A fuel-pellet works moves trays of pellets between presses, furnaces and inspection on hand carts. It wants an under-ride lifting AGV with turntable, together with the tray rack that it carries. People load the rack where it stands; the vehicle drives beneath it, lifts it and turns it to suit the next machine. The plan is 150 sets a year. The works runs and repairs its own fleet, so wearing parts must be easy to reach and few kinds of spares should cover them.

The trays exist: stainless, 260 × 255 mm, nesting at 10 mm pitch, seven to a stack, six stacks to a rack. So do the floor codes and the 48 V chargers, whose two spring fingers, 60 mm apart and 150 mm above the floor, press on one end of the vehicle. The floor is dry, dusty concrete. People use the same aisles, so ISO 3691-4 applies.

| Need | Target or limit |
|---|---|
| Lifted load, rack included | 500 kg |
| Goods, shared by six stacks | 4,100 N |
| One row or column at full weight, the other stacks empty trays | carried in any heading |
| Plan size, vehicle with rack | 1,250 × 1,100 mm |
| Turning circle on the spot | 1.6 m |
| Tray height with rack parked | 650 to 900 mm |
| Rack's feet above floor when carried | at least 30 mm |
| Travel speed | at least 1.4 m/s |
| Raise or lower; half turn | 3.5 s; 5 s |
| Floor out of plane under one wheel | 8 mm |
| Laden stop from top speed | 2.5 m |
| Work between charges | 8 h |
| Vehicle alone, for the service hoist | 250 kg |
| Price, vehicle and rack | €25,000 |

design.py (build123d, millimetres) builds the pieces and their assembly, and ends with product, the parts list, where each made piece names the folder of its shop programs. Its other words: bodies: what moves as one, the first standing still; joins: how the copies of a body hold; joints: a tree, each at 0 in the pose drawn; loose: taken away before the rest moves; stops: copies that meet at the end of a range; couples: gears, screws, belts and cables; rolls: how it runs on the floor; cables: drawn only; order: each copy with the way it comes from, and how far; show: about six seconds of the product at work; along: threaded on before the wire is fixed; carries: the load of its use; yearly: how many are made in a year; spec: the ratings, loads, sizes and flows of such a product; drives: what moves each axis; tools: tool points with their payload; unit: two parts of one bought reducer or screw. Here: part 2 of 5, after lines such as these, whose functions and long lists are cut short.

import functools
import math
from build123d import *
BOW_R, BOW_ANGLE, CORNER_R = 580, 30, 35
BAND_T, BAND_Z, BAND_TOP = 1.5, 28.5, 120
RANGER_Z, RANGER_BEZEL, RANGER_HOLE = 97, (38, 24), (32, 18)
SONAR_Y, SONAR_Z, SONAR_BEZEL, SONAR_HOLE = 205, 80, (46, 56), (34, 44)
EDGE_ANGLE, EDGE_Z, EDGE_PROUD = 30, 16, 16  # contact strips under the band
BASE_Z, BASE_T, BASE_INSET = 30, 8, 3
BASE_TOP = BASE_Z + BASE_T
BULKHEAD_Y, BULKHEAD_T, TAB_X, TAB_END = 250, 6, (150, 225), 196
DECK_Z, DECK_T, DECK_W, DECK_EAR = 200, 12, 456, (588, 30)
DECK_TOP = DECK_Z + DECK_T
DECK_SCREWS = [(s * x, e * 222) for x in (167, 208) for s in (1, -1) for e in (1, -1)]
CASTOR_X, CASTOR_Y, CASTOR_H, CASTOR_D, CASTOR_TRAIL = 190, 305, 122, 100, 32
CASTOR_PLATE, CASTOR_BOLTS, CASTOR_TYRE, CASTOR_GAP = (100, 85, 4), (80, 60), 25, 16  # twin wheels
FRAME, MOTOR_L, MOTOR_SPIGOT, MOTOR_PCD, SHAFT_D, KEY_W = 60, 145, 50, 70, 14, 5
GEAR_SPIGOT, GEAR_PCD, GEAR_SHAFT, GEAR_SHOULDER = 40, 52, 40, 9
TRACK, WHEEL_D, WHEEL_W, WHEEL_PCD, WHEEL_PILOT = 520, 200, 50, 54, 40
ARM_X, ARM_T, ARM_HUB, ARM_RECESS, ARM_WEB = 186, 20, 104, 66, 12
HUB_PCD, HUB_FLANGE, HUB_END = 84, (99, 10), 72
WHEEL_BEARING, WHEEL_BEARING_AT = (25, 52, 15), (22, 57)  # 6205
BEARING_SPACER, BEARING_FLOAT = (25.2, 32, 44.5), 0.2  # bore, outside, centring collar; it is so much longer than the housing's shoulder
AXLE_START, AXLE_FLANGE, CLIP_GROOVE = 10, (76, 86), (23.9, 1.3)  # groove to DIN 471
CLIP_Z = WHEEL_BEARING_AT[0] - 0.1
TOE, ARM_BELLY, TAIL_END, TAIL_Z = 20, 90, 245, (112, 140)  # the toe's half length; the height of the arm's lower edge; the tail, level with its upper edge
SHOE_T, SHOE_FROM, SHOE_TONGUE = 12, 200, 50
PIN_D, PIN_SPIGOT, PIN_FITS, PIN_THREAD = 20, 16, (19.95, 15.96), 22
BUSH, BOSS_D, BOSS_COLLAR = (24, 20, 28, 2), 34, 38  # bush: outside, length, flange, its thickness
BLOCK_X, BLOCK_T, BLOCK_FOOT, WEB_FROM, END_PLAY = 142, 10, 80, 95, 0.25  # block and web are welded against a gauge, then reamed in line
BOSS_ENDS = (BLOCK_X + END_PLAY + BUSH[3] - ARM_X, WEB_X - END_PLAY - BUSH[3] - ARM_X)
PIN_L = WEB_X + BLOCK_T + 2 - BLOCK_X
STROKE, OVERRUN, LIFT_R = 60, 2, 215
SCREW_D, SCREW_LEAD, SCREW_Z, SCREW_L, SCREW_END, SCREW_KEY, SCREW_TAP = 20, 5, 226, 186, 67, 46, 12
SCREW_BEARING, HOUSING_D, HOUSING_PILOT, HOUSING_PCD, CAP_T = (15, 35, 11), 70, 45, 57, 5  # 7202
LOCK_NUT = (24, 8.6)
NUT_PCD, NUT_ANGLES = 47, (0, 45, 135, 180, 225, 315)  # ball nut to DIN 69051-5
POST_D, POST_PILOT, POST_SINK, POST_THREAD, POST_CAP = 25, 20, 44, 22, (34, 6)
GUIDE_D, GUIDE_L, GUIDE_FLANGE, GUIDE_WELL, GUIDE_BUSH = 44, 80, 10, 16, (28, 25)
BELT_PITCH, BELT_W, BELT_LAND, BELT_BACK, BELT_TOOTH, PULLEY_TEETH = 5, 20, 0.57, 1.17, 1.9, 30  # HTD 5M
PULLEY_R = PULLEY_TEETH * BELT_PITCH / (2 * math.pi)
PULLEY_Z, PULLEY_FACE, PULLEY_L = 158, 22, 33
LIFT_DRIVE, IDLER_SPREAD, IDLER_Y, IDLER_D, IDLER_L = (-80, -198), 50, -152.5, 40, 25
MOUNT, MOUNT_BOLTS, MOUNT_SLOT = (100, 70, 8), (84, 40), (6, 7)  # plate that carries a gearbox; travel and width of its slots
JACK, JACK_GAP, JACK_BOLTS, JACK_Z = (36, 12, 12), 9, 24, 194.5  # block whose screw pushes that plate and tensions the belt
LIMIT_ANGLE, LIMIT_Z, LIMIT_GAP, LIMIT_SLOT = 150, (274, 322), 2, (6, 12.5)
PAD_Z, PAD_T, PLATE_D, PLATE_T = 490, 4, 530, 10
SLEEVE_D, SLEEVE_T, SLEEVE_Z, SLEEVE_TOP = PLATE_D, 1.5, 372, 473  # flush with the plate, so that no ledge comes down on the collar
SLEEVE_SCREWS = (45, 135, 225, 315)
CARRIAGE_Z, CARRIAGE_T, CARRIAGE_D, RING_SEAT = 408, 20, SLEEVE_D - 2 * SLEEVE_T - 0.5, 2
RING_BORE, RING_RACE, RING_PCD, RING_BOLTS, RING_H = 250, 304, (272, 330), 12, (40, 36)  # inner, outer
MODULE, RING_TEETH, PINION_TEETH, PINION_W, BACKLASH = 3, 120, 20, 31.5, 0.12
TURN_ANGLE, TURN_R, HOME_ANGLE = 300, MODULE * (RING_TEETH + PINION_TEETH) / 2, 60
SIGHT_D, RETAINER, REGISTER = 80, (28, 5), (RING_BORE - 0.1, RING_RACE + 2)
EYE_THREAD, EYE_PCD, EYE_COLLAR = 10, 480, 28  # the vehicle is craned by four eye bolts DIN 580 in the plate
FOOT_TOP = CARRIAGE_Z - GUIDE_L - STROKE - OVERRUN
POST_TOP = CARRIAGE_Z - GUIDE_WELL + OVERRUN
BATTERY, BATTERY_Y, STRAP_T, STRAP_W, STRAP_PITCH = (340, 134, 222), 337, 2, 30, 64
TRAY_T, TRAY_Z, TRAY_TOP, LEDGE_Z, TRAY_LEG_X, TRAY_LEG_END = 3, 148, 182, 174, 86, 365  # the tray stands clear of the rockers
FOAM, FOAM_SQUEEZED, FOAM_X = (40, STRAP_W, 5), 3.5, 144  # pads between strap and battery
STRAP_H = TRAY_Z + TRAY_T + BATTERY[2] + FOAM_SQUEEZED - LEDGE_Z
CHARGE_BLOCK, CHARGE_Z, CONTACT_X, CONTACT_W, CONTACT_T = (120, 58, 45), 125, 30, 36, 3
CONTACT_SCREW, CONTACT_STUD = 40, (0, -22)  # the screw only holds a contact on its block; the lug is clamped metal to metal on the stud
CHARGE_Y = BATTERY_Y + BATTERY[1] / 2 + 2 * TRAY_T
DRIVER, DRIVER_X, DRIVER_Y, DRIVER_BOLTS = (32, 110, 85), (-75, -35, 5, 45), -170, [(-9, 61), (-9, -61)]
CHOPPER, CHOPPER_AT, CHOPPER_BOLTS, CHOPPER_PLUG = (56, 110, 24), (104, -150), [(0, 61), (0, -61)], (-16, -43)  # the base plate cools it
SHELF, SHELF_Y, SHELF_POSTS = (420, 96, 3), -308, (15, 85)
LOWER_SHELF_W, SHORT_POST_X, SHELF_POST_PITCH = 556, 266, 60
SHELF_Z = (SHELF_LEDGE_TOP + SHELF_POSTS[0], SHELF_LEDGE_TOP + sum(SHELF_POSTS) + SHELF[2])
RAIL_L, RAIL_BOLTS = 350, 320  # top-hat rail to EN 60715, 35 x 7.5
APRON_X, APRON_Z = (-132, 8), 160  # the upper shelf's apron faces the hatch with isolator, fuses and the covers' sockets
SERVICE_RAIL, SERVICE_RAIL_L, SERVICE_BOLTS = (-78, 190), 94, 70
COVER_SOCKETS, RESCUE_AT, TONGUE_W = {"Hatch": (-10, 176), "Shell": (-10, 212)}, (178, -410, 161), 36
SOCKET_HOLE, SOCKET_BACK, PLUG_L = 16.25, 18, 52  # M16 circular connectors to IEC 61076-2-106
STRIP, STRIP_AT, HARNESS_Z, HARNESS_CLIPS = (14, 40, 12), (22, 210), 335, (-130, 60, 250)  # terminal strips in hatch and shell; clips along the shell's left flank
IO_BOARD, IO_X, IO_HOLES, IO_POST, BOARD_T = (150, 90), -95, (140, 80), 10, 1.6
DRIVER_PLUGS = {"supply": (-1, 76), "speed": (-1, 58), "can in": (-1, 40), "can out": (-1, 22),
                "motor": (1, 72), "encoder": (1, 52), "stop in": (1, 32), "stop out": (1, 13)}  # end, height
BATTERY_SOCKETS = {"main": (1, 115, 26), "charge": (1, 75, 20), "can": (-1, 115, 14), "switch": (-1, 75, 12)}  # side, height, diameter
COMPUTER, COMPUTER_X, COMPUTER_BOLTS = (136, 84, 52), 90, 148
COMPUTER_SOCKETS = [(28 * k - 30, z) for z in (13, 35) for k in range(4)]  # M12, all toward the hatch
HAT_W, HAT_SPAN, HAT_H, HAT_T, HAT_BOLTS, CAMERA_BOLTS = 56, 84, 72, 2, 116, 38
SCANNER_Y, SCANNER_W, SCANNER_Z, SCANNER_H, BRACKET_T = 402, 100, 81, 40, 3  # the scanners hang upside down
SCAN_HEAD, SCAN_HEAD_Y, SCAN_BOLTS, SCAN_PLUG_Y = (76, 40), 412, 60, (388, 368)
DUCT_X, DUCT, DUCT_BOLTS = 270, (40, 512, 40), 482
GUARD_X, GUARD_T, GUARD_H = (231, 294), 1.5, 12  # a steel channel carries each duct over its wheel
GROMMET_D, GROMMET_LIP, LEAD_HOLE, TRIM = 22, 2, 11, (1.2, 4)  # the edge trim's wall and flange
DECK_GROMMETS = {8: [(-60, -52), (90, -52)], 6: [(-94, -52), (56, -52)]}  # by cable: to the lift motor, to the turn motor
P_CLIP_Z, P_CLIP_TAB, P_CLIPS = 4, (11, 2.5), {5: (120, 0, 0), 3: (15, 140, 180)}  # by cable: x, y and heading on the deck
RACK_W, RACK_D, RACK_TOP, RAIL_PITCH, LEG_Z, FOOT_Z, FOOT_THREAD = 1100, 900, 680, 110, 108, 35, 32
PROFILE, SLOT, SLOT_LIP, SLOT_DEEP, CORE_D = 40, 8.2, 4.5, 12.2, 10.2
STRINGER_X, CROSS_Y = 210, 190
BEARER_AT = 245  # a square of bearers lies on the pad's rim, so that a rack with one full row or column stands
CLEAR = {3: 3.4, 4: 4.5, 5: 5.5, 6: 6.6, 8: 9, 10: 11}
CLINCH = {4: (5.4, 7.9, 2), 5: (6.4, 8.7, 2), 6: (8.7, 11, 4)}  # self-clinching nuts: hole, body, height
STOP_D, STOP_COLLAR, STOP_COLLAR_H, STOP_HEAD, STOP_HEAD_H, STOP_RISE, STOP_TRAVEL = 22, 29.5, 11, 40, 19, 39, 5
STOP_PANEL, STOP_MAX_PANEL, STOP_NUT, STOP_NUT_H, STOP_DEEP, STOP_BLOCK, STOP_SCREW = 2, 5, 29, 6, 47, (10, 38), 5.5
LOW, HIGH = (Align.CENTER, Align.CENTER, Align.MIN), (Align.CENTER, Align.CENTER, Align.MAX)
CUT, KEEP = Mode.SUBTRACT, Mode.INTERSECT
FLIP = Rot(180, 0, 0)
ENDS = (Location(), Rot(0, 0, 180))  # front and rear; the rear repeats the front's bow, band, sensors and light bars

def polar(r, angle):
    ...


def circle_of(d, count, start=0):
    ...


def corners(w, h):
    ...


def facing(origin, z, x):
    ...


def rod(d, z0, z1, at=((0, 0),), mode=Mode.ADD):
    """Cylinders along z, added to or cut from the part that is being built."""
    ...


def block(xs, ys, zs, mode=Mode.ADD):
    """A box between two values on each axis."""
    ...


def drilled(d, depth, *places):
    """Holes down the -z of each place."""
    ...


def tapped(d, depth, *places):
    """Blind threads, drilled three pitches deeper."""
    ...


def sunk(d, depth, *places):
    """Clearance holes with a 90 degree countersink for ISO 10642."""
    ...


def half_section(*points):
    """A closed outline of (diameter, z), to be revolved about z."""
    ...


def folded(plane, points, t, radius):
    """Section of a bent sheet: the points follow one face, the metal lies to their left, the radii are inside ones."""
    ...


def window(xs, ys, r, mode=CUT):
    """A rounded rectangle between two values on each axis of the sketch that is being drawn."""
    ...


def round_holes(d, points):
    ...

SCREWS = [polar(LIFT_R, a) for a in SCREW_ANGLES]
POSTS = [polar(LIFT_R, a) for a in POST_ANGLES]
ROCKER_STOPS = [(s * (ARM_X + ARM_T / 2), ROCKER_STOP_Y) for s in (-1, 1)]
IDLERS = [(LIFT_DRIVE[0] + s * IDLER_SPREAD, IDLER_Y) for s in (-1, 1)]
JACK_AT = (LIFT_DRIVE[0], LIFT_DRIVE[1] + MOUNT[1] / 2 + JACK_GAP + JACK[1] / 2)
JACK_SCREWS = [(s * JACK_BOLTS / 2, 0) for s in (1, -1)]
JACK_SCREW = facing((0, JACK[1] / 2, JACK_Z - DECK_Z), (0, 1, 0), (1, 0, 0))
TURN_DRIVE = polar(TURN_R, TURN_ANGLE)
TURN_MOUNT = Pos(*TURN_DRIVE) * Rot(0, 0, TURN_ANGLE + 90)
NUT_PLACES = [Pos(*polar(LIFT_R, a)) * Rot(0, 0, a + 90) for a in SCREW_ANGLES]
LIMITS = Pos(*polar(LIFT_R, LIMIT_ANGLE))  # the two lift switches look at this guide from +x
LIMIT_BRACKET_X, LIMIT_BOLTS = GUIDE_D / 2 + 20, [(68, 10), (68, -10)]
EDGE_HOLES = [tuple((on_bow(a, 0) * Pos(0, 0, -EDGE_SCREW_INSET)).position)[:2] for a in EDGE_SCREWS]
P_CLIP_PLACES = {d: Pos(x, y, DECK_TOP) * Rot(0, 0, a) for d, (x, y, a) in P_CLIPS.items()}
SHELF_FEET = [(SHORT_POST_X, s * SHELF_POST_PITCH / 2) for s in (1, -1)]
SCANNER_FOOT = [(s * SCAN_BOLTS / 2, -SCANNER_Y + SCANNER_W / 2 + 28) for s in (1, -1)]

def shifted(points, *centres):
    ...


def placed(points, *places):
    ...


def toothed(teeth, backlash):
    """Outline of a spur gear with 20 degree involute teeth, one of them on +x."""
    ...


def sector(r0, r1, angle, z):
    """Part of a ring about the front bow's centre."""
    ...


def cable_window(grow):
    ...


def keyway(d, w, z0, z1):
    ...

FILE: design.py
def make_castor_shoe():
    """Its origin lies over a rear castor's swivel; the arm's tail is welded into its slot."""
    x, end, slot = CASTOR_PLATE[0] / 2, CASTOR_PLATE[1] / 2, ARM_X + ARM_T / 2 - CASTOR_X
    start, full = SHOE_FROM - CASTOR_Y, BULKHEAD_Y - CASTOR_Y
    with BuildPart() as shoe:
        with BuildSketch() as outline:
            Polygon((slot + SHOE_TONGUE / 2, start), (x, full), (x, end), (-x, end), (-x, full), (slot - SHOE_TONGUE / 2, start), align=None)
            fillet(outline.vertices().group_by(Axis.Y)[-1], 8)
            with Locations((slot, TAIL_END - CASTOR_Y)):
                Rectangle(ARM_T + 0.2, TAIL_END, align=(Align.CENTER, Align.MAX), mode=CUT)
            round_holes(8, corners(*CASTOR_BOLTS))
        extrude(amount=SHOE_T)
    return shoe.part


def bush_boss(ends, play):
    """Welded into its plate up to its collar, then reamed."""
    (z0, z1), seat, bore = ends, BOSS_D - play, BUSH[0]
    with BuildPart() as boss:
        revolve(half_section((bore + 1.5, z0), (BOSS_COLLAR - 1, z0), (BOSS_COLLAR, z0 + 0.5), (BOSS_COLLAR, 0), (seat, 0), (seat, z1 - 1), (seat - 2, z1),
                             (bore + 1.5, z1), (bore, z1 - 0.75), (bore, z0 + 0.75)), Axis.Z)
    return boss.part


def make_pivot_boss():
    return bush_boss(BOSS_ENDS, 0.04)


def shouldered_pin(length, screw, depth):
    """Its shoulder, on z = 0, is drawn against the pivot block; the thread in its outer end takes a puller."""
    (run, spigot), end = PIN_FITS, 0.5 - BLOCK_T
    with BuildPart() as pin:
        revolve(half_section((0, end), (spigot - 2, end), (spigot, end + 1), (spigot, 0), (run - 1, 0), (run, 0.5), (run, length - 1), (run - 2, length), (0, length)), Axis.Z)
        tapped(10, PIN_THREAD, Pos(0, 0, length))
        tapped(screw, depth, Pos(0, 0, end) * FLIP)
    return pin.part


def make_pivot_pin():
    return shouldered_pin(PIN_L, 10, PIN_THREAD)


def make_pivot_bush():
    with BuildPart() as bush:
        rod(BUSH[0], 0, BUSH[1] - BUSH[3])
        rod(BUSH[2], -BUSH[3], 0)
        Hole(PIN_D / 2)
    return bush.part


def make_wheel_housing():
    (inner, outer), (flange, thick), width = WHEEL_BEARING_AT, HUB_FLANGE, WHEEL_BEARING[2]
    seat, pilot = WHEEL_BEARING[1] - 0.02, ARM_RECESS - 0.04  # N7 seats
    with BuildPart() as housing:
        revolve(half_section((seat + 1, ARM_T - 2.5), (pilot - 1, ARM_T - 2.5), (pilot, ARM_T - 2), (pilot, ARM_T), (flange - 1, ARM_T), (flange, ARM_T + 0.5),
                             (flange, ARM_T + thick - 0.5), (flange - 1, ARM_T + thick), (66, ARM_T + thick), (66, HUB_END - 1), (64, HUB_END),
                             (seat + 1, HUB_END), (seat, HUB_END - 0.5), (seat, outer), (46, outer), (46, inner + width + BEARING_FLOAT), (seat, inner + width + BEARING_FLOAT), (seat, ARM_T - 2)), Axis.Z)
        rod(CLEAR[8], ARM_T, ARM_T + thick, circle_of(HUB_PCD, 4, 45), CUT)
    return housing.part


def make_bearing_spacer():
    """Between the inner rings, so that the axle is pressed through both without loading the balls."""
    (bore, d, collar), z0, z1 = BEARING_SPACER, WHEEL_BEARING_AT[0] + WHEEL_BEARING[2], WHEEL_BEARING_AT[1]
    with BuildPart() as spacer:
        revolve(half_section((bore + 1, z0), (d, z0), (d, z0 + 6), (collar - 1, z0 + 6), (collar, z0 + 6.5), (collar, z1 - 6.5), (collar - 1, z1 - 6), (d, z1 - 6), (d, z1),
                             (bore + 1, z1), (bore, z1 - 0.5), (bore, z0 + 0.5)), Axis.Z)
    return spacer.part


def make_axle():
    seat, clip, (z0, z1), pilot = WHEEL_BEARING[0] + 0.01, CLIP_Z, AXLE_FLANGE, WHEEL_PILOT - 0.04  # k5 seat
    with BuildPart() as axle:
        revolve(half_section((SHAFT_D + 1, AXLE_START), (seat - 1, AXLE_START), (seat, AXLE_START + 0.5), (seat, clip - CLIP_GROOVE[1]), (CLIP_GROOVE[0], clip - CLIP_GROOVE[1]),
                             (CLIP_GROOVE[0], clip), (seat, clip), (seat, HUB_END), (32, HUB_END), (32, z0), (68, z0), (69, z0 + 0.5), (69, z1 - 0.5), (68, z1),
                             (pilot, z1), (pilot, z1 + 7), (pilot - 2, z1 + 8), (19, z1 + 8), (19, 48), (SHAFT_D + 0.02, 46.5), (SHAFT_D + 0.02, AXLE_START + 0.5)), Axis.Z)
        keyway(SHAFT_D, KEY_W, AXLE_START, z1 + 8)
        rod(8, z0, z1, circle_of(WHEEL_PCD, 6), CUT)
    return axle.part


def make_wheel_centre():
    z0, z1, web = TRACK / 2 - ARM_X - WHEEL_W / 2, TRACK / 2 - ARM_X + WHEEL_W / 2, AXLE_FLANGE[1]
    with BuildPart() as centre:
        revolve(half_section((WHEEL_PILOT, web), (160, web), (168, web - 4), (170, z0), (178, z0), (178, z1), (169, z1), (165, web + 7), (90, web + 7), (84, web + 10), (WHEEL_PILOT, web + 10)), Axis.Z)
        rod(CLEAR[8], z0, z1, circle_of(WHEEL_PCD, 6), CUT)
        rod(36, z0, z1, circle_of(124, 6, 30), CUT)
    return centre.part


def make_wheel_tread():
    z = TRACK / 2 - ARM_X
    with BuildPart() as tread:
        rod(WHEEL_D, z - WHEEL_W / 2, z + WHEEL_W / 2)
        fillet(tread.edges().filter_by(GeomType.CIRCLE), 4)
        rod(178, 0, 2 * z, mode=CUT)
    return tread.part


# ---------------------------------------------------------------- lift


def deck_threads():
    return {10: ROCKER_STOPS, 8: IDLERS, 6: shifted(circle_of(HOUSING_PCD, 4, 45), *SCREWS), 5: placed(LIMIT_BOLTS, LIMITS),
            4: corners(2 * DUCT_X, DUCT_BOLTS) + placed([(0, P_CLIP_TAB[0])], *P_CLIP_PLACES.values())}


def make_lift_deck():
    end = BULKHEAD_Y + BULKHEAD_T
    with BuildPart() as deck:
        with BuildSketch() as outline:
            Rectangle(DECK_W, 2 * end)
            with GridLocations(0, 2 * end - DECK_EAR[1], 1, 2):  # ears for the cable ducts
                Rectangle(*DECK_EAR)
            fillet(outline.vertices(), 6)
            window((-32, 32), (-75, 75), 12)  # the floor camera lifts out here
            window((-150, -55), (-22, 75), 20)
            window((55, 150), (30, 125), 20)
            window((TURN_DRIVE[0] - 62, TURN_DRIVE[0] + 36), (TURN_DRIVE[1] - 36, TURN_DRIVE[1] + 36), 10)
            for s in (1, -1):
                window((s * 178, s * 260), (-45, 50), 15)
            round_holes(GROMMET_D, [p for points in DECK_GROMMETS.values() for p in points])
            round_holes(CLEAR[5], shifted(JACK_SCREWS, JACK_AT))
            with Locations(LIFT_DRIVE):
                SlotCenterToCenter(MOUNT_SLOT[0], FRAME + 3, rotation=90, mode=CUT)
            with Locations(*shifted(corners(*MOUNT_BOLTS), LIFT_DRIVE)):  # the belt is tensioned in these slots
                SlotCenterToCenter(*MOUNT_SLOT, rotation=90, mode=CUT)
            round_holes(HOUSING_PILOT, SCREWS)
            round_holes(POST_PILOT, POSTS)
            round_holes(CLEAR[6], DECK_SCREWS)
            for d, points in deck_threads().items():
                round_holes(d, points)
        extrude(amount=DECK_T)
    return deck.part


def make_screw_housing():
    top, seat, pilot = SCREW_Z - DECK_TOP, SCREW_BEARING[1], HOUSING_PILOT - 0.04
    floor = top - 2 * SCREW_BEARING[2]
    with BuildPart() as housing:
        revolve(half_section((30, -DECK_T), (pilot - 2, -DECK_T), (pilot, 1 - DECK_T), (pilot, 0), (HOUSING_D - 1, 0), (HOUSING_D, 0.5), (HOUSING_D, top - 0.5), (HOUSING_D - 1, top),
                             (seat + 1, top), (seat, top - 0.5), (seat, floor), (30, floor)), Axis.Z)
        rod(CLEAR[6], 0, top, circle_of(HOUSING_PCD, 4, 45), CUT)
    return housing.part


def make_bearing_cap():
    with BuildPart() as cap:
        with BuildSketch():
            Circle(HOUSING_D / 2 + 2)
            round_holes(28, [(0, 0)])
            round_holes(CLEAR[6], circle_of(HOUSING_PCD, 4, 45))
        extrude(amount=CAP_T)
    return cap.part


def make_ball_screw():
    journal, shoulder = SCREW_BEARING[0], PULLEY_Z + PULLEY_L - SCREW_Z
    with BuildPart() as screw:
        revolve(half_section((0, -SCREW_END), (11, -SCREW_END), (12, 0.5 - SCREW_END), (12, shoulder), (journal, shoulder), (journal, 0), (SCREW_D, 0), (SCREW_D, SCREW_L - 1), (SCREW_D - 2, SCREW_L), (0, SCREW_L)), Axis.Z)
        with BuildSketch(Plane.YZ.offset(3.5)):
            with Locations((0, -SCREW_KEY)):
                SlotOverall(20, 4, rotation=90)
        extrude(amount=3, mode=CUT)
        rod(5, -SCREW_END, SCREW_TAP - SCREW_END, mode=CUT)
    return screw.part


def make_key():
    with BuildPart() as key:
        with BuildSketch(Plane.YZ):
            SlotOverall(20, 4, rotation=90)
        extrude(amount=4)
    return key.part


def make_ball_nut():
    with BuildPart() as nut:
        rod(58, -10, 0)
        block((-30, 30), (-22, 22), (-10, 0), KEEP)
        rod(36, -51, -10)
        rod(6, -10, 0, [polar(NUT_PCD / 2, a) for a in NUT_ANGLES], CUT)
        rod(SCREW_D + 0.4, -51, 0, mode=CUT)
        rod(28, -51, -49, mode=CUT)  # seat of the wiper
    return nut.part


def make_lock_nut():
    with BuildPart() as nut:
        d, h = LOCK_NUT
        revolve(half_section((15, 0), (20, 0), (21, 2.6), (d, 2.6), (d, h - 1), (21, h), (15, h)), Axis.Z)
        with PolarLocations(d / 2, 4):
            Box(3, 4, 2 * h, mode=CUT)
    return nut.part


def pulley(bore, key):
    r, top = PULLEY_R - BELT_LAND, PULLEY_FACE + 1.5
    with BuildPart() as wheel:
        with BuildSketch(Plane.XY.offset(1.5)):
            Circle(r)
            with PolarLocations(r, PULLEY_TEETH):
                Polygon((0.3, -1.85), (0.3, 1.85), (-2.15, 1.1), (-2.15, -1.1), align=None, mode=CUT)
        extrude(amount=PULLEY_FACE)
        rod(53, 0, 1.5)
        rod(53, top, top + 1.5)
        rod(32, top, PULLEY_L)
        rod(bore + 0.02, 0, PULLEY_L, mode=CUT)
        keyway(bore, key, 0, PULLEY_L)
        drilled(5, 12, Pos(0, 16, PULLEY_L - 4) * Rot(-90, 0, 0))
    return wheel.part


def make_screw_pulley():
    return pulley(12, 4)


def make_drive_pulley():
    return pulley(SHAFT_D, KEY_W)


def make_set_screw():
    with BuildPart() as screw:
        revolve(half_section((0, -8), (3.5, -8), (5, -7.25), (5, 0), (0, 0)), Axis.Z)
        socket(2.5, 0, 3)
    return screw.part


@functools.cache
def belt_path():
    """The pitch line's wraps, anticlockwise: centre, radius (negative on a back idler), headings in and out, length of the run that follows."""
    back = -(IDLER_D / 2 + BELT_BACK)
    wheels = [(SCREWS[2], PULLEY_R), (SCREWS[0], PULLEY_R), (SCREWS[1], PULLEY_R), (IDLERS[0], back), (LIFT_DRIVE, PULLEY_R), (IDLERS[1], back)]
    runs = []
    for (a, ra), (b, rb) in zip(wheels, wheels[1:] + wheels[:1]):
        span = math.dist(a, b)
        runs.append((math.atan2(b[1] - a[1], b[0] - a[0]) - math.asin((rb - ra) / span), math.sqrt(span**2 - (rb - ra) ** 2)))
    sweep = lambda r, a, b: math.copysign((math.copysign(1, r) * (b - a)) % math.tau, r)
    return [(c, r, runs[k - 1][0], runs[k - 1][0] + sweep(r, runs[k - 1][0], runs[k][0]), runs[k][1]) for k, (c, r) in enumerate(wheels)]


BELT_L = sum(r * (b - a) + run for _, r, a, b, run in belt_path())
BELT_TEETH = round(BELT_L / BELT_PITCH)


def on_belt(s, inward):
    """The point that lies s along the pitch line and so far toward the toothed side."""
    s %= BELT_L
    for (x, y), r, a, b, run in belt_path():
        wrap = r * (b - a)
        if s <= wrap + run + 1e-9:
            way, on = a + min(s, wrap) / r, max(s - wrap, 0)
            return x + (r - inward) * math.sin(way) + on * math.cos(way), y - (r - inward) * math.cos(way) + on * math.sin(way)
        s -= wrap + run


def groove_angle(centre):
    """Where a tooth of the belt lies in the middle of its wrap on this pulley."""
    s = 0
    for c, r, a, b, run in belt_path():
        if c == centre:
            x, y = on_belt(round((s + r * (b - a) / 2) * BELT_TEETH / BELT_L) * BELT_L / BELT_TEETH, 0)
            return math.degrees(math.atan2(y - c[1], x - c[0]))
        s += r * (b - a) + run


def make_belt():
    tooth = [(-1.6, BELT_LAND), (-0.9, BELT_LAND + BELT_TOOTH), (0.9, BELT_LAND + BELT_TOOTH), (1.6, BELT_LAND)]
    teeth = Wire.make_polygon([on_belt(k * BELT_L / BELT_TEETH + u, h) for k in range(BELT_TEETH) for u, h in tooth])
    back, s = [], 0
    for _, r, a, b, run in belt_path():
        wrap = r * (b - a)
        back += [Edge.make_three_point_arc(*[on_belt(s + wrap * f, -BELT_BACK) for f in (0, 0.5, 1)]), Edge.make_line(on_belt(s + wrap, -BELT_BACK), on_belt(s + wrap + run, -BELT_BACK))]
        s += wrap + run
    with BuildPart() as belt:
        extrude(Face(Wire(back), [teeth]), amount=BELT_W, dir=(0, 0, 1))
    return belt.part


def make_idler_core():
    with BuildPart() as core:
        revolve(half_section((8.2, 0), (15, 0), (15, 4), (24, 4), (24, IDLER_L - 4), (15, IDLER_L - 4), (15, IDLER_L), (8.2, IDLER_L)), Axis.Z)
    return core.part


def make_idler_roller():
    with BuildPart() as roller:
        rod(IDLER_D, 0.5, IDLER_L - 0.5)
        rod(20, 0, IDLER_L, mode=CUT)
        rod(24.1, 3.95, IDLER_L - 3.95, mode=CUT)
    return roller.part


def gearbox_plate(clocked):
    """The gearbox stands against its underside."""
    with BuildPart() as plate:
        with BuildSketch():
            RectangleRounded(*MOUNT[:2], 8)
            round_holes(GEAR_SPIGOT, [(0, 0)])
            round_holes(6, corners(*MOUNT_BOLTS))
        extrude(amount=MOUNT[2])
        sunk(5, MOUNT[2], *[Pos(*p, MOUNT[2]) for p in circle_of(GEAR_PCD, 4, 45 + clocked)])
    return plate.part


def make_lift_drive_plate():
    return gearbox_plate(0)


def make_turn_drive_plate():
    return gearbox_plate(-TURN_ANGLE)


def make_jack_block():
    """Hangs under the deck, which is z = 0."""
    with BuildPart() as jack:
        Box(*JACK, align=HIGH)
        rod(5, -JACK[2], 0, JACK_SCREWS, CUT)
        drilled(5, JACK[1], JACK_SCREW)
    return jack.part


def make_post_foot():
    top, pilot, bore = FOOT_TOP - DECK_TOP, POST_PILOT - 0.04, POST_D + 0.03
    with BuildPart() as foot:
        revolve(half_section((CLEAR[10], 1 - DECK_T), (pilot - 2, 1 - DECK_T), (pilot, 2 - DECK_T), (pilot, 0), (43, 0), (44, 0.5), (44, top - 1), (42, top),
                             (bore + 1, top), (bore, top - 0.5), (bore, top - POST_SINK), (CLEAR[10], top - POST_SINK)), Axis.Z)
    return foot.part


def make_guide_post():
    length = POST_TOP - FOOT_TOP + POST_SINK
    with BuildPart() as post:
        rod(POST_D, 0, length)
        chamfer(post.edges().filter_by(GeomType.CIRCLE), 1)
        tapped(10, POST_THREAD, Pos(0, 0, length), FLIP)
    return post.part


def make_post_cap():
    d, t = POST_CAP
    with BuildPart() as cap:
        revolve(half_section((CLEAR[10], 0), (d - 1, 0), (d, 0.5), (d, t - 1), (d - 2, t), (CLEAR[10], t)), Axis.Z)
    return cap.part


def make_guide_housing():
    bore, pilot = GUIDE_BUSH[0], GUIDE_D - 0.04
    with BuildPart() as housing:
        revolve(half_section((bore + 1, -GUIDE_L), (GUIDE_D - 2, -GUIDE_L), (GUIDE_D, 1 - GUIDE_L), (GUIDE_D, -GUIDE_FLANGE), (HOUSING_D - 1, -GUIDE_FLANGE), (HOUSING_D, 0.5 - GUIDE_FLANGE),
                             (HOUSING_D, -0.5), (HOUSING_D - 1, 0), (pilot, 0), (pilot, 4), (pilot - 2, 5), (36, 5), (36, -GUIDE_WELL), (bore + 1, -GUIDE_WELL), (bore, -GUIDE_WELL - 0.5),
                             (bore, 0.5 - GUIDE_L)), Axis.Z)
        rod(CLEAR[6], -GUIDE_FLANGE, 0, circle_of(HOUSING_PCD, 4, 45), CUT)
    return housing.part


def make_limit_bracket():
    x = LIMIT_BRACKET_X
    with BuildPart() as bracket:
        extrude(folded(Plane.XZ, [(x, LIMIT_Z[1] + 15), (x, DECK_TOP), (LIMIT_BOLTS[0][0] + 10, DECK_TOP)], BRACKET_T, BRACKET_T), amount=19, both=True)
        rod(CLEAR[5], DECK_TOP, DECK_TOP + BRACKET_T, LIMIT_BOLTS, CUT)
        with BuildSketch(Plane.YZ.offset(x)):  # the switching heights are set in these slots
            with Locations(*[(0, z) for z in LIMIT_Z]):
                SlotCenterToCenter(*LIMIT_SLOT, rotation=90)
        extrude(amount=BRACKET_T, mode=CUT)
    return bracket.part


# ---------------------------------------------------------------- carriage and turntable

CARRIAGE_WINDOWS = [(SIGHT_D, [(0, 0)]), (62, circle_of(168, 4, 45)), (80, [polar(204, a) for a in (0, 120, 180, 240)]), (FRAME + 4, [TURN_DRIVE])]


def carriage_threads():
    return {8: circle_of(RING_PCD[0], RING_BOLTS, 15), 6: shifted(circle_of(HOUSING_PCD, 4, 45), *POSTS), 5: [(0, s * HAT_BOLTS / 2) for s in (1, -1)]}


def carriage_holes():
    nuts = placed([polar(NUT_PCD / 2, a) for a in NUT_ANGLES], *NUT_PLACES)
    return {CLEAR[6]: nuts, 7.5: placed(corners(*MOUNT_BOLTS), TURN_MOUNT), 12.5: [polar(LIFT_R, HOME_ANGLE)], 24: SCREWS}


def round_rim(r, z):
    return [facing((*polar(r, a), z), (*polar(1, a), 0), (0, 0, 1)) for a in SLEEVE_SCREWS]


def make_carriage():
    with BuildPart() as carriage:
        with BuildSketch():
            Circle(CARRIAGE_D / 2)
            for d, points in [*CARRIAGE_WINDOWS, (GUIDE_D, POSTS), *carriage_threads().items(), *carriage_holes().items()]:
                round_holes(d, points)
        extrude(amount=CARRIAGE_T)
        with BuildSketch(Plane.XY.offset(CARRIAGE_T)):  # register of the slewing ring
            Circle(REGISTER[1] / 2)
            Circle(REGISTER[0] / 2, mode=CUT)
        extrude(amount=-RING_SEAT, mode=CUT)
        tapped(4, 10, *round_rim(CARRIAGE_D / 2, CARRIAGE_T / 2))
    return carriage.part


def make_sleeve():
    with BuildPart() as sleeve:
        rod(SLEEVE_D, SLEEVE_Z, SLEEVE_TOP)
        rod(SLEEVE_D - 2 * SLEEVE_T, SLEEVE_Z, SLEEVE_TOP, mode=CUT)
        drilled(CLEAR[4], 4, *round_rim(SLEEVE_D / 2, CARRIAGE_Z + CARRIAGE_T / 2))
    return sleeve.part

def make_inner_ring():
    with BuildPart() as ring:
        h = RING_H[0]
        revolve(half_section((RING_BORE, 0), (RING_RACE - 0.1, 0), (RING_RACE - 0.1, 22), (RING_RACE + 9.9, 27), (RING_RACE - 0.1, 32), (RING_RACE - 0.1, h), (RING_BORE, h)), Axis.Z)
        rod(CLEAR[8], 0, h, circle_of(RING_PCD[0], RING_BOLTS, 15), CUT)
        rod(14, h - 9, h, circle_of(RING_PCD[0], RING_BOLTS, 15), CUT)
        with Locations((RING_BORE / 2 - 4, 0, 27)):  # grease nipple
            Cylinder(3.2, 12, rotation=(0, 90, 0))
    return ring.part


def make_geared_ring():
    with BuildPart() as ring:
        h = RING_H[1]
        extrude(toothed(RING_TEETH, BACKLASH), amount=h - 6, dir=(0, 0, 1))
        rod(350, 0, h)
        revolve(half_section((0, 0), (RING_RACE, 0), (RING_RACE, 8), (RING_RACE + 10, 13), (RING_RACE, 18), (RING_RACE, h), (0, h)), Axis.Z, mode=CUT)
        rod(8, h - 20, h, circle_of(RING_PCD[1], RING_BOLTS), CUT)
    return ring.part


def make_pinion():
    with BuildPart() as pinion:
        extrude(toothed(PINION_TEETH, BACKLASH), amount=PINION_W, dir=(0, 0, 1))
        revolve(half_section((0, 0), (SHAFT_D + 1, 0), (SHAFT_D + 0.02, 0.5), (SHAFT_D + 0.02, PINION_W - 0.5), (SHAFT_D + 1, PINION_W), (0, PINION_W)), Axis.Z, mode=CUT)
        keyway(SHAFT_D, KEY_W, 0, PINION_W)
    return pinion.part


def make_retainer():
    d, t = RETAINER
    with BuildPart() as retainer:
        revolve(half_section((0, 0), (d, 0), (d, t - 1), (d - 2, t), (0, t)), Axis.Z)
        sunk(5, t, Pos(0, 0, t))
    return retainer.part


def make_lifting_plate():
    with BuildPart() as plate:
        with BuildSketch():
            Circle(PLATE_D / 2)
            round_holes(SIGHT_D, [(0, 0)])
            round_holes(80, circle_of(200, 6))
            round_holes(18, [polar(LIFT_R, HOME_ANGLE)])  # the home switch finds this hole
            round_holes(EYE_THREAD, circle_of(EYE_PCD, 4, 15))
        extrude(amount=PLATE_T)
        sunk(8, PLATE_T, *[Pos(*p, PLATE_T) for p in circle_of(RING_PCD[1], RING_BOLTS)])
    return plate.part


def make_grip_pad():
    with BuildPart() as pad:
        with BuildSketch():
            Circle(PLATE_D / 2 - 2)
            round_holes(SIGHT_D + 2, [(0, 0)])
            round_holes(EYE_COLLAR, circle_of(EYE_PCD, 4, 15))
            round_holes(20, circle_of(RING_PCD[1], RING_BOLTS))
        extrude(amount=PAD_T)
    return pad.part


# ---------------------------------------------------------------- electrics unless they stand in the covers

STRAP_SCREWS = shifted(corners(2 * CASTOR_X, STRAP_PITCH), (0, BATTERY_Y))
SHELF_SCREWS = shifted(corners(2 * CASTOR_X, SHELF_POST_PITCH), (0, -CASTOR_Y - SHELF_Y))
LOWER_SHELF_SCREWS = shifted(placed(SHELF_FEET, *ENDS), (0, -CASTOR_Y - SHELF_Y))
SHELF_STUDS = [(s * (CASTOR_X + 3), -CASTOR_Y - SHELF_Y) for s in (-1, 1)]  # aerial and buzzer
CHARGE_SCREWS = [facing((s * 48, CHARGE_Y - TRAY_T, TRAY_Z + 13), (0, -1, 0), (1, 0, 0)) for s in (1, -1)]
SCANNER_SCREWS = [facing((s * SCAN_BOLTS / 2, SCANNER_W / 2 + BRACKET_T - SCANNER_Y, SCANNER_Z + SCANNER_H / 2), (0, 1, 0), (1, 0, 0)) for s in (1, -1)]
CAMERA_SCREWS = [(s * CAMERA_BOLTS / 2, s * CAMERA_BOLTS / 2) for s in (1, -1)]
# Places on the outer faces of the upper shelf's apron and of the lower shelf's tongue, in their shelf's coordinates
APRON = facing((0, -SHELF[1] / 2 - 2 * SHELF[2], -SHELF_Z[1]), (0, -1, 0), (1, 0, 0))
RESCUE = facing((RESCUE_AT[0], RESCUE_AT[1] - SHELF_Y, RESCUE_AT[2] - SHELF_Z[0]), (0, -1, 0), (1, 0, 0))
SERVICE_SCREWS = [APRON * Pos(*SERVICE_RAIL) * Pos(s * SERVICE_BOLTS / 2, 0) for s in (1, -1)]
# Units on the two rails: middles, width, depth, height, terminals in a row
SERVICE_UNITS = {"Fuse holder": ([-22], 36, 82, 60, 3), "Isolator": ([23], 36, 82, 66, 3)}
SHELF_UNITS = {"Safety relay": ([-139], 67.5, 98, 96, 9), "Contactor": ([-81, -35], 45, 84, 82, 3), "Distributor": ([25], 72, 88, 48, 5),
               "Converter": ([98], 70, 90, 56, 3), "Terminal row": ([153], 36, 70, 44, 3)}
RAIL_UNITS = SERVICE_UNITS | SHELF_UNITS


def make_battery():
    w, d, h = BATTERY
    with BuildPart() as battery:
        Box(w, d, h, align=LOW)
        fillet(battery.edges(), 4)
        with BuildSketch(Plane.XY.offset(h - 25)):  # seam of the lid
            Rectangle(w + 2, d + 2)
            RectangleRounded(w - 2, d - 2, 3, mode=CUT)
        extrude(amount=1.5, mode=CUT)
        for s in (1, -1):  # grips
            block((s * (w / 2 - 18), s * w / 2), (-12, 12), (h - 62, h - 36), CUT)
        for side, z, size in BATTERY_SOCKETS.values():
            with Locations((side * w / 2, 0, z)):
                Cylinder(size / 2, 36, rotation=(0, 90, 0))
    return battery.part


def make_battery_tray():
    """A pan whose ends rise to ledges for the straps."""
    t, near, x = TRAY_T, BATTERY_Y - BATTERY[1] / 2 - 2 * TRAY_T, BATTERY[0] / 2 + 1.5 + TRAY_T
    end = [(x, TRAY_Z), (x, LEDGE_Z - t), (CASTOR_X + 15, LEDGE_Z - t)]
    with BuildPart() as tray:
        extrude(folded(Plane.YZ, [(near, TRAY_TOP), (near, TRAY_Z), (CHARGE_Y, TRAY_Z), (CHARGE_Y, TRAY_TOP)], t, t), amount=x - 3 * t, both=True)
        extrude(folded(Plane.XZ.offset(-BATTERY_Y), [(-a, z) for a, z in end[::-1]] + end, t, t), amount=BATTERY[1] / 2, both=True)
        rod(CLINCH[6][0], LEDGE_Z - t, LEDGE_Z, STRAP_SCREWS, CUT)
        rod(70, TRAY_Z, TRAY_Z + t, [(0, BATTERY_Y)], CUT)  # for a driver on the scanner's screws
        drilled(CLEAR[5], 4, *CHARGE_SCREWS)
    return tray.part


def make_tray_leg():
    """Lies flat; x counts along the vehicle."""
    start = BULKHEAD_Y + BULKHEAD_T
    with BuildPart() as leg:
        with BuildSketch():
            Polygon((start, BASE_TOP), (TRAY_LEG_END, BASE_TOP), (TRAY_LEG_END, TRAY_Z), (start, TRAY_Z), align=None)
            window((start + 20, TRAY_LEG_END - 20), (BASE_TOP + 20, TRAY_Z - 20), 15)
        extrude(amount=BULKHEAD_T)
    return leg.part


def make_battery_strap():
    x, h = BATTERY[0] / 2 + 1, STRAP_H
    with BuildPart() as strap:
        extrude(folded(Plane.XZ, [(-CASTOR_X - 12, 0), (-x, 0), (-x, h), (x, h), (x, 0), (CASTOR_X + 12, 0)], STRAP_T, STRAP_T), amount=STRAP_W / 2, both=True)
        rod(CLEAR[6], 0, STRAP_T, [(s * CASTOR_X, 0) for s in (1, -1)], CUT)
    return strap.part


def make_foam_pad():
    """At its free thickness."""
    with BuildPart() as pad:
        Box(*FOAM, align=HIGH)
    return pad.part


def make_charging_block():
    w, d, h = CHARGE_BLOCK
    with BuildPart() as holder:
        with BuildSketch(Plane.YZ):
            with Locations((CHARGE_Y + d / 2, CHARGE_Z + h / 2)):
                RectangleRounded(d, h, 3)
        extrude(amount=w / 2, both=True)
        tapped(5, 15, *[p * Pos(0, 0, -TRAY_T) for p in CHARGE_SCREWS])
        tapped(5, 15, *[Pos(s * CONTACT_X, CHARGE_Y + CONTACT_SCREW, CHARGE_Z + h) for s in (1, -1)])
    return holder.part


def make_charging_contact():
    """Its origin lies under its screw."""
    y = CHARGE_BLOCK[1] - CONTACT_SCREW
    with BuildPart() as contact:
        extrude(folded(Plane.YZ, [(CONTACT_STUD[1] - 11, 0), (y, 0), (y, -36)], CONTACT_T, CONTACT_T), amount=CONTACT_W / 2, both=True)
        rod(CLEAR[5], 0, CONTACT_T, mode=CUT)
        rod(5, 0, CONTACT_T, [CONTACT_STUD], CUT)
    return contact.part


def make_cable_lug():
    with BuildPart() as lug:
        rod(10, 0, 1)
        block((0, 9), (-3, 3), (0, 1))
        with Locations((13, 0, 3.5)):
            Cylinder(3.4, 12, rotation=(0, 90, 0))
        rod(5.3, 0, 1, mode=CUT)
    return lug.part


def make_servo_drive():
    w, d, h = DRIVER
    with BuildPart() as drive:
        Box(w, d + 24, 3, align=LOW)
        Box(w, d, h, align=LOW)
        for k in range(9):  # cooling fins
            block((-w / 2, 7 - w / 2), (12 * k - 51, 12 * k - 45), (6, h), CUT)
        for end, z in DRIVER_PLUGS.values():
            block((0, 14), (end * d / 2, end * (d / 2 + 10)), (z - 8, z + 8))
        rod(CLEAR[4], 0, 3, DRIVER_BOLTS, CUT)
    return drive.part


def make_brake_chopper():
    w, d, h = CHOPPER
    with BuildPart() as chopper:
        Box(w, d + 24, 3, align=LOW)
        Box(w, d, h, align=LOW)
        for k in range(5):  # fins over the resistor
            block((10 * k - 22, 10 * k - 18), (-28, d / 2), (h - 8, h), CUT)
        rod(14, h, h + 6, [CHOPPER_PLUG])
        rod(CLEAR[4], 0, 3, CHOPPER_BOLTS, CUT)
    return chopper.part


def shelf(width, feet, threads):
    """M3 is tapped in the sheet; larger threads are clinch nuts."""
    with BuildPart() as plate:
        with BuildSketch():
            RectangleRounded(width, SHELF[1], 6)
            round_holes(CLEAR[6], feet)
            for d, points in threads.items():
                round_holes(CLINCH[d][0] if d in CLINCH else d, points)
        extrude(amount=SHELF[2])
    return plate.part


LOWER_SHELF_THREADS = {3: shifted(corners(*IO_HOLES), (IO_X, 0)), 4: [(COMPUTER_X + s * COMPUTER_BOLTS / 2, 0) for s in (1, -1)]}
UPPER_SHELF_THREADS = {5: [(s * RAIL_BOLTS / 2, 0) for s in (1, -1)], 6: SHELF_STUDS}


def make_lower_shelf():
    """Its tongue holds the rescue socket behind the flap."""
    t, (x, y, z) = SHELF[2], RESCUE.position
    with BuildPart() as plate:
        add(shelf(LOWER_SHELF_W, LOWER_SHELF_SCREWS, LOWER_SHELF_THREADS))
        rod(6, 0, t, SHELF_SCREWS, CUT)
        extrude(folded(Plane.YZ.offset(x), [(y, z + 14), (y, 0), (10 - SHELF[1] / 2, 0)], t, t), amount=TONGUE_W / 2, both=True)
        drilled(SOCKET_HOLE, t, RESCUE)
    return plate.part


def make_upper_shelf():
    t, (_, y, floor) = SHELF[2], APRON.position
    with BuildPart() as plate:
        add(shelf(SHELF[0], SHELF_SCREWS, UPPER_SHELF_THREADS))
        extrude(folded(Plane.YZ.offset(APRON_X[0]), [(10 - SHELF[1] / 2, t), (y, t), (y, floor + APRON_Z)], t, t), amount=APRON_X[1] - APRON_X[0])
        drilled(CLINCH[5][0], t, *SERVICE_SCREWS)
        drilled(SOCKET_HOLE, t, *[APRON * Pos(*p) for p in COVER_SOCKETS.values()])
    return plate.part


def make_io_board():
    with BuildPart() as board:
        with BuildSketch():
            RectangleRounded(*IO_BOARD, 3)
            round_holes(3.2, corners(*IO_HOLES))
        extrude(amount=BOARD_T)
    return board.part


def make_computer():
    w, d, h = COMPUTER
    with BuildPart() as computer:
        Box(w + 24, d, 3, align=LOW)
        Box(w, d, h, align=LOW)
        for k in range(11):
            block((12 * k - 63, 12 * k - 57), (-d / 2, d / 2), (h - 7, h), CUT)
        with Locations(*[(x, -d / 2, z) for x, z in COMPUTER_SOCKETS]):
            Cylinder(6, 12, rotation=(90, 0, 0))
        rod(CLEAR[4], 0, 3, [(s * COMPUTER_BOLTS / 2, 0) for s in (1, -1)], CUT)
    return computer.part


def make_rail(length, bolts):
    with BuildPart() as rail:
        extrude(folded(Plane.YZ, [(-17.5, 6.5), (-13.5, 6.5), (-13.5, 0), (13.5, 0), (13.5, 6.5), (17.5, 6.5)], 1, 0.8), amount=length / 2, both=True)
        rod(CLEAR[5], 0, 1, [(s * bolts / 2, 0) for s in (1, -1)], CUT)
    return rail.part


def make_rail_unit(name):
    """A housing that clips on the rail, whose top is z = 0, with a row of terminals on each shoulder."""
    _, w, d, h, count = RAIL_UNITS[name]
    with BuildPart() as unit:
        block((-w / 2, w / 2), (-d / 2, d / 2), (-4, h - 16))
        block((-w / 2, w / 2), (20 - d / 2, d / 2 - 20), (0, h))
        with BuildSketch(Plane.YZ):  # a catch with a lead-in on each side of the rail
            catch = [(17.52, 0), (17.52, -1.02), (16.8, -1.02), (18, -4)]
            Polygon(*catch, *[(-y, z) for y, z in catch[::-1]], align=None)
        extrude(amount=w, both=True, mode=CUT)
        for s in (1, -1):
            block((-w, w), (s * 19.2, s * 20.7), (-4, 14), CUT)
            block((-w, w), (s * 16.3, s * 17.52), (0, 14), CUT)
        rod(min(9, w / count - 1), h - 16, h - 14, [terminal_spot(name, row, k) for k in range(count) for row in (1, -1)])
        if name == "Isolator":
            block((-14, 14), (-3, 5), (h, h + 12))
    return unit.part


def terminal_spot(name, row, k):
    _, w, d, _, count = RAIL_UNITS[name]
    return w * ((k + 0.5) / count - 0.5), row * (d / 2 - 9)


def make_panel_socket():
    """z = 0 is the panel's face."""
    with BuildPart() as body:
        revolve(half_section((0, -SOCKET_BACK), (15, -SOCKET_BACK), (15, -12), (16, -12), (16, 0), (20, 0), (20, 2), (16, 2), (16, 12), (12, 12), (12, 4), (0, 4)), Axis.Z)
        block((5, 6.5), (-1, 1), (4, 12))  # key
    return body.part


def make_cable_plug():
    """In its socket's coordinates, with the coupling ring screwed home."""
    with BuildPart() as plug:
        revolve(half_section((0, 5), (11.8, 5), (11.8, 12), (16, 12), (16, 4), (19, 4), (19, 20), (17, 20), (17, PLUG_L - 10), (11, PLUG_L), (0, PLUG_L)), Axis.Z)
        block((4.9, 6), (-1.1, 1.1), (5, 12), CUT)
    return plug.part


def make_socket_cap():
    """In its socket's coordinates, screwed home."""
    with BuildPart() as cap:
        rod(19, 4, 14)
        rod(16, 4, 12, mode=CUT)
    return cap.part


def make_terminal_strip():
    """Stands on its adhesive foot."""
    w, length, h = STRIP
    with BuildPart() as strip:
        Box(w, length, 2, align=LOW)
        Box(w - 2, length - 2, h, align=LOW)
        for k in range(6):  # levers
            block((-1, 1), (6 * k - 17, 6 * k - 13), (h, h + 1))
    return strip.part


def make_harness_clip():
    """Stands on its adhesive foot; the cables run along x."""
    with BuildPart() as clip:
        Box(20, 24, 1.5, align=LOW)
        block((-4, 4), (-10, 10), (0, 9))
        block((-4, 4), (-8.5, 8.5), (1.5, 7.5), CUT)
        block((-4, 4), (6, 8.5), (7.5, 9), CUT)
    return clip.part


def make_aerial():
    with BuildPart() as aerial:
        revolve(half_section((0, -7), (6, -7), (6, 0), (18, 0), (18, 14), (11, 20), (8, 104), (5, 107), (0, 107)), Axis.Z)
    return aerial.part


def make_buzzer():
    with BuildPart() as buzzer:
        revolve(half_section((0, -7), (6, -7), (6, 0), (28, 0), (28, 24), (26, 26), (8, 26), (8, 22), (0, 22)), Axis.Z)
    return buzzer.part


def make_camera_bracket():
    y, foot, top = HAT_SPAN / 2, HAT_BOLTS / 2 + 9, HAT_H - HAT_T
    with BuildPart() as bracket:
        extrude(folded(Plane.YZ, [(-foot, 0), (-y, 0), (-y, top), (y, top), (y, 0), (foot, 0)], HAT_T, HAT_T), amount=HAT_W / 2, both=True)
        rod(CLEAR[5], 0, HAT_T, [(0, s * HAT_BOLTS / 2) for s in (1, -1)], CUT)
        rod(CLEAR[4], top, HAT_H, CAMERA_SCREWS, CUT)
        rod(20, top, HAT_H, mode=CUT)
    return bracket.part


def make_camera():
    """Looks along -z from its back."""
    with BuildPart() as camera:
        with BuildSketch():
            RectangleRounded(50, 50, 5)
        extrude(amount=-40)
        revolve(half_section((0, 14), (12, 14), (12, -40), (66, -40), (66, -50), (40, -46), (26, -46), (26, -58), (20, -58), (18, -55), (0, -55)), Axis.Z)  # socket, ring lamp, lens
        rod(4, -8, 0, CAMERA_SCREWS, CUT)
    return camera.part


def make_scanner():
    d, h = SCAN_HEAD
    with BuildPart() as scanner:
        with BuildSketch(Plane.XY.offset(SCANNER_Z)):
            with Locations((0, -SCANNER_Y)):
                RectangleRounded(SCANNER_W, SCANNER_W, 8)
        extrude(amount=SCANNER_H)
        with Locations((0, -SCAN_HEAD_Y, SCANNER_Z - h)):
            Cone(d / 2 - 4, d / 2, h, align=LOW)
        with Locations(*[(0, -y, SCANNER_Z + SCANNER_H / 2) for y in SCAN_PLUG_Y]):  # sockets for data and the safety outputs, and behind them for the choice of field
            Cylinder(6, SCANNER_W + 16, rotation=(0, 90, 0))
        drilled(5, 9, *[p * Pos(0, 0, -BRACKET_T) for p in SCANNER_SCREWS])
    return scanner.part


def make_scanner_bracket():
    y = SCANNER_W / 2 - SCANNER_Y
    with BuildPart() as bracket:
        extrude(folded(Plane.YZ, [(y, SCANNER_Z + SCANNER_H - 8), (y, BASE_TOP), (y + 36, BASE_TOP)], BRACKET_T, BRACKET_T), amount=SCAN_BOLTS / 2 + 10, both=True)
        rod(CLEAR[5], BASE_TOP, BASE_TOP + BRACKET_T, SCANNER_FOOT, CUT)
        drilled(CLEAR[5], 4, *SCANNER_SCREWS)
    return bracket.part


def snap_in_sensor(bezel, hole, eye):
    """A bezel that lies on the band, with a spring tongue at top and bottom behind it."""
    w, h = hole[0] / 2 - 0.15, hole[1] / 2 - 0.15
    with BuildPart() as sensor:
        with BuildSketch():
            RectangleRounded(*bezel, 4)
        extrude(amount=2.5)
        block((-w, w), (-h, h), (-16, 0))
        for s in (1, -1):
            with BuildSketch(Plane.YZ):
                Polygon((s * h, -BAND_T - 0.1), (s * (h + 0.65), -BAND_T - 0.1), (s * h, -7), align=None)
            extrude(amount=5, both=True)
            block((-w, w), (s * (h - 1), s * (h - 2.2)), (-14, 0), CUT)
        extrude(Pos(0, 0, -2) * sensor_eye(eye), amount=5, mode=CUT)
    return sensor.part


def sensor_eye(size):
    with BuildSketch() as eye:
        RectangleRounded(*size, size[0] / 2 - 0.5)
    return eye.sketch


def make_range_sensor():
    return snap_in_sensor(RANGER_BEZEL, RANGER_HOLE, (12, 16))


def make_range_sensor_window():
    with BuildPart() as glass:
        extrude(Pos(0, 0, -2) * sensor_eye((12, 16)), amount=4.6)
    return glass.part


def make_side_sensor():
    return snap_in_sensor(SONAR_BEZEL, SONAR_HOLE, (16, 16))


def make_side_sensor_face():
    with BuildPart() as face:
        extrude(Pos(0, 0, -2) * sensor_eye((16, 16)), amount=4.6)
    return face.part


def make_contact_strip():
    with BuildPart() as strip:
        extrude(sector(BOW_R - 30, BOW_R + EDGE_PROUD, EDGE_ANGLE, EDGE_Z), amount=BAND_Z - EDGE_Z - 0.5, dir=(0, 0, 1))
        extrude(sector(BOW_R - 30, BOW_R - 8, EDGE_ANGLE, EDGE_Z), amount=BASE_Z - EDGE_Z, dir=(0, 0, 1))
        rod(CLEAR[4], EDGE_Z, BASE_Z, EDGE_HOLES, CUT)
        rod(9, EDGE_Z, EDGE_Z + 4, EDGE_HOLES, CUT)
    return strip.part


def make_inductive_switch():
    with BuildPart() as switch:
        revolve(half_section((0, 0), (10.5, 0), (10.5, -1), (12, -1.5), (12, -73), (8, -75), (6, -80), (0, -80)), Axis.Z)
    return switch.part


def make_wheel_guard():
    x0, x1 = GUARD_X
    with BuildPart() as guard:
        extrude(folded(Plane.XZ, [(x0, GUARD_H), (x0, 0), (x1, 0), (x1, GUARD_H)], GUARD_T, GUARD_T), amount=DUCT[1] / 2, both=True)
        rod(CLEAR[4], 0, GUARD_T, [(DUCT_X, s * DUCT_BOLTS / 2) for s in (1, -1)], CUT)
    return guard.part


def make_cable_duct():
    w, length, h = DUCT
    with BuildPart() as duct:
        Box(w, length, h - 1.5, align=LOW)
        block((1.5 - w / 2, w / 2 - 1.5), (-length, length), (2, h), CUT)
        for k in range(-7, 8):
            block((-w, w), (32 * k - 4, 32 * k + 4), (10, h), CUT)
        rod(CLEAR[4], 0, 2, [(0, s * DUCT_BOLTS / 2) for s in (1, -1)], CUT)
    return duct.part


def make_cable_duct_lid():
    w, length, h = DUCT
    with BuildPart() as lid:
        block((-w / 2 - 1.2, w / 2 + 1.2), (-length / 2, length / 2), (h - 7, h))
        block((-w / 2, w / 2), (-length, length), (0, h - 1.5), CUT)
    return lid.part


def make_grommet(panel, cable):
    """Split, so that it goes round a cable that has its plugs on; z = 0 is the panel's face."""
    d, lip = GROMMET_D, GROMMET_LIP
    with BuildPart() as grommet:
        revolve(half_section((cable, lip), (d + 4, lip), (d + 4, 0), (d, 0), (d, -panel), (d + 1.5, -panel), (d - 2, -panel - lip), (cable, -panel - lip)), Axis.Z)
    return grommet.part


def make_lead_bush():
    with BuildPart() as bush:
        revolve(half_section((9, 0), (LEAD_HOLE + 0.6, 0), (LEAD_HOLE + 0.6, 2 - BASE_T), (LEAD_HOLE - 1, 1 - BASE_T), (3, 1 - BASE_T), (3, -4)), Axis.Z)
    return bush.part


def make_edge_trim():
    """Lines a bulkhead's cable window, whose faces are z = 0 and its thickness."""
    wall, flange = TRIM
    with BuildPart() as trim:
        extrude(Pos(0, 0, -wall) * cable_window(flange), amount=BULKHEAD_T + 2 * wall)
        extrude(cable_window(2 * flange) - cable_window(0), amount=BULKHEAD_T, mode=CUT)
        extrude(cable_window(-wall), amount=2 * BULKHEAD_T, both=True, mode=CUT)
    return trim.part


def make_p_clip(cable):
    """The cable runs along x."""
    reach, t = P_CLIP_TAB
    with BuildPart() as clip:
        with BuildSketch(Plane.YZ):
            with Locations((0, P_CLIP_Z)):
                Circle(P_CLIP_Z)
            Rectangle(reach + 5, t, align=Align.MIN)
            round_holes(cable, [(0, P_CLIP_Z)])
        extrude(amount=5, both=True)
        rod(CLEAR[4], 0, t, [(0, reach)], CUT)
    return clip.part


def make_push_button():
    with BuildPart() as body:
        revolve(half_section((0, -30), (16, -30), (16, -16), (19, -16), (19, 0), (22, 0), (22, 1), (20, 2), (14.7, 2), (14.7, -2), (15.7, -2), (15.7, -6), (0, -6)), Axis.Z)
        for x in (-4.75, 0, 4.75):
            block((x - 0.25, x + 0.25), (-1.4, 1.4), (-37, -30))
    return body.part


def make_push_button_cap():
    with BuildPart() as cap:
        revolve(half_section((0, -6), (6, -6), (6, -3), (15.6, -3), (15.6, -2), (14.6, -2), (14.6, 2), (13.6, 2.3), (0, 2.3)), Axis.Z)
    return cap.part


def make_push_button_nut():
    return make_nut(19, 22, 3)


def make_stop_button():
    with BuildPart() as body:
        rod(STOP_COLLAR, 0, STOP_COLLAR_H)
        fillet(body.edges().group_by(Axis.Z)[-1], 1.2)
        rod(STOP_D, -STOP_MAX_PANEL - STOP_NUT_H - 2, 0)
        with Locations((0, 0, STOP_COLLAR_H)):
            Cylinder(0.41 * STOP_D + 0.15, 2 * STOP_TRAVEL + 2, mode=CUT)  # the head's stem slides here
    return body.part


def make_stop_button_head():
    with BuildPart() as head:
        rod(STOP_HEAD, STOP_RISE - STOP_HEAD_H, STOP_RISE)
        fillet(head.edges().group_by(Axis.Z)[-1], 0.5 * STOP_HEAD_H)
        fillet(head.edges().group_by(Axis.Z)[0], 1.5)
        rod(0.82 * STOP_D, STOP_COLLAR_H - 0.8, STOP_RISE - 2.8)
        with BuildSketch(Plane.XY.offset(STOP_RISE)):  # arrows that show the way to turn
            for a in (0, 120, 240):
                SlotArc(CenterArc((0, 0), 0.19 * STOP_HEAD, a, 60), 0.035 * STOP_HEAD)
                with Locations(Pos(*polar(0.19 * STOP_HEAD, a)) * Rot(0, 0, a + 30)):
                    RegularPolygon(0.07 * STOP_HEAD, 3)
        extrude(amount=-0.7, mode=CUT)
    return head.part


def make_stop_button_nut():
    with BuildPart() as nut:
        z = (-STOP_PANEL - STOP_NUT_H, -STOP_PANEL)
        rod(STOP_NUT, *z)
        rod(0.1 * STOP_NUT, *z, circle_of(STOP_NUT, 12), CUT)
        rod(STOP_D, *z, mode=CUT)
    return nut.part


def make_stop_button_contacts():
    top, (w, length) = -STOP_MAX_PANEL - STOP_NUT_H - 2, STOP_BLOCK
    with BuildPart() as contacts:
        with Locations((0, 0, top - 3)):
            Box(STOP_COLLAR, STOP_COLLAR, 6)  # coupling on the body's end
        fillet(contacts.edges().filter_by(Axis.Z), 2)
        with Locations(*[(s * w / 2, 0, -STOP_DEEP) for s in (1, -1)]):
            Box(w - 0.3, length, STOP_DEEP + top - 6, align=LOW)
        with Locations(*[(x, y, 8 - STOP_DEEP) for x, y in corners(w, length)]):
            Box(4.5, 12, 4.5, mode=CUT)  # the wires go in at the blocks' ends
        rod(STOP_SCREW + 1, -STOP_DEEP, 3 - STOP_DEEP, corners(w, length - 10), CUT)
        rod(STOP_SCREW, 1 - STOP_DEEP, 3.4 - STOP_DEEP, corners(w, length - 10))  # terminal screws
        with Locations(*[(x, y, 1 - STOP_DEEP) for x, y in corners(w, length - 10)]):
            Box(STOP_SCREW, 1, 1.6, mode=CUT)
    return contacts.part


# ---------------------------------------------------------------- rack

INNER_W, INNER_D = RACK_W - 2 * PROFILE, RACK_D - 2 * PROFILE
MEMBERS = {"Leg": RACK_TOP - PROFILE - LEG_Z, "Top rail": RACK_W, "Lower rail": INNER_W, "Side rail": INNER_D, "Spacer": RAIL_PITCH - PROFILE,
           "Outer cross rail": INNER_W / 2 - STRINGER_X - PROFILE / 2, "Middle cross rail": 2 * STRINGER_X - PROFILE,
           "Bearer": 2 * BEARER_AT + PROFILE, "Side bearer": 2 * BEARER_AT - PROFILE}


@functools.cache
def profile_section():
    r = PROFILE / 2
    slot = [(r + 1, SLOT / 2), (r - SLOT_LIP, SLOT / 2), (r - SLOT_LIP, 10), (r - 7.5, 10), (r - SLOT_DEEP, 5.3)]
    with BuildSketch() as section:
        RectangleRounded(PROFILE, PROFILE, 1.5)
        with PolarLocations(0, 4):
            Polygon(*slot, *[(x, -y) for x, y in slot[::-1]], align=None, mode=CUT)
        with Locations(*corners(30, 30)):
            Rectangle(6.5, 6.5, mode=CUT)
        Circle(CORE_D / 2, mode=CUT)
    return section.sketch


def member(name):
    with BuildPart() as bar:
        extrude(profile_section(), amount=MEMBERS[name])
        if name == "Leg":
            drilled(12, FOOT_THREAD, FLIP)  # M12 for the foot
    return bar.part


def make_leg():
    return member("Leg")


def make_top_rail():
    return member("Top rail")


def make_lower_rail():
    return member("Lower rail")


def make_side_rail():
    return member("Side rail")


def make_spacer():
    return member("Spacer")


def make_outer_cross_rail():
    return member("Outer cross rail")


def make_middle_cross_rail():
    return member("Middle cross rail")


def make_bearer():
    return member("Bearer")


def make_side_bearer():
    return member("Side bearer")


def make_slot_cover(name):
    """Lies in the slot on the +x side of that member."""
    r = PROFILE / 2
    leg = [(r - 0.1, 4.08), (r - SLOT_LIP - 0.02, 4.08), (r - SLOT_LIP - 0.02, 4.5), (r - 6.5, 3.7), (r - 6.5, 3.2), (r - 1, 3.2)]
    with BuildPart() as cover:
        with BuildSketch():
            Polygon(*leg, *[(x, -y) for x, y in leg[::-1]], align=None)
        extrude(amount=MEMBERS[name])
    return cover.part


def make_end_cap():
    with BuildPart() as cap:
        with BuildSketch():
            RectangleRounded(PROFILE, PROFILE, 1.5)
        extrude(amount=2)
        revolve(half_section((0, 0), (CORE_D + 0.09, 0), (CORE_D + 0.09, -9), (CORE_D - 1, -10), (0, -10)), Axis.Z)
    return cap.part
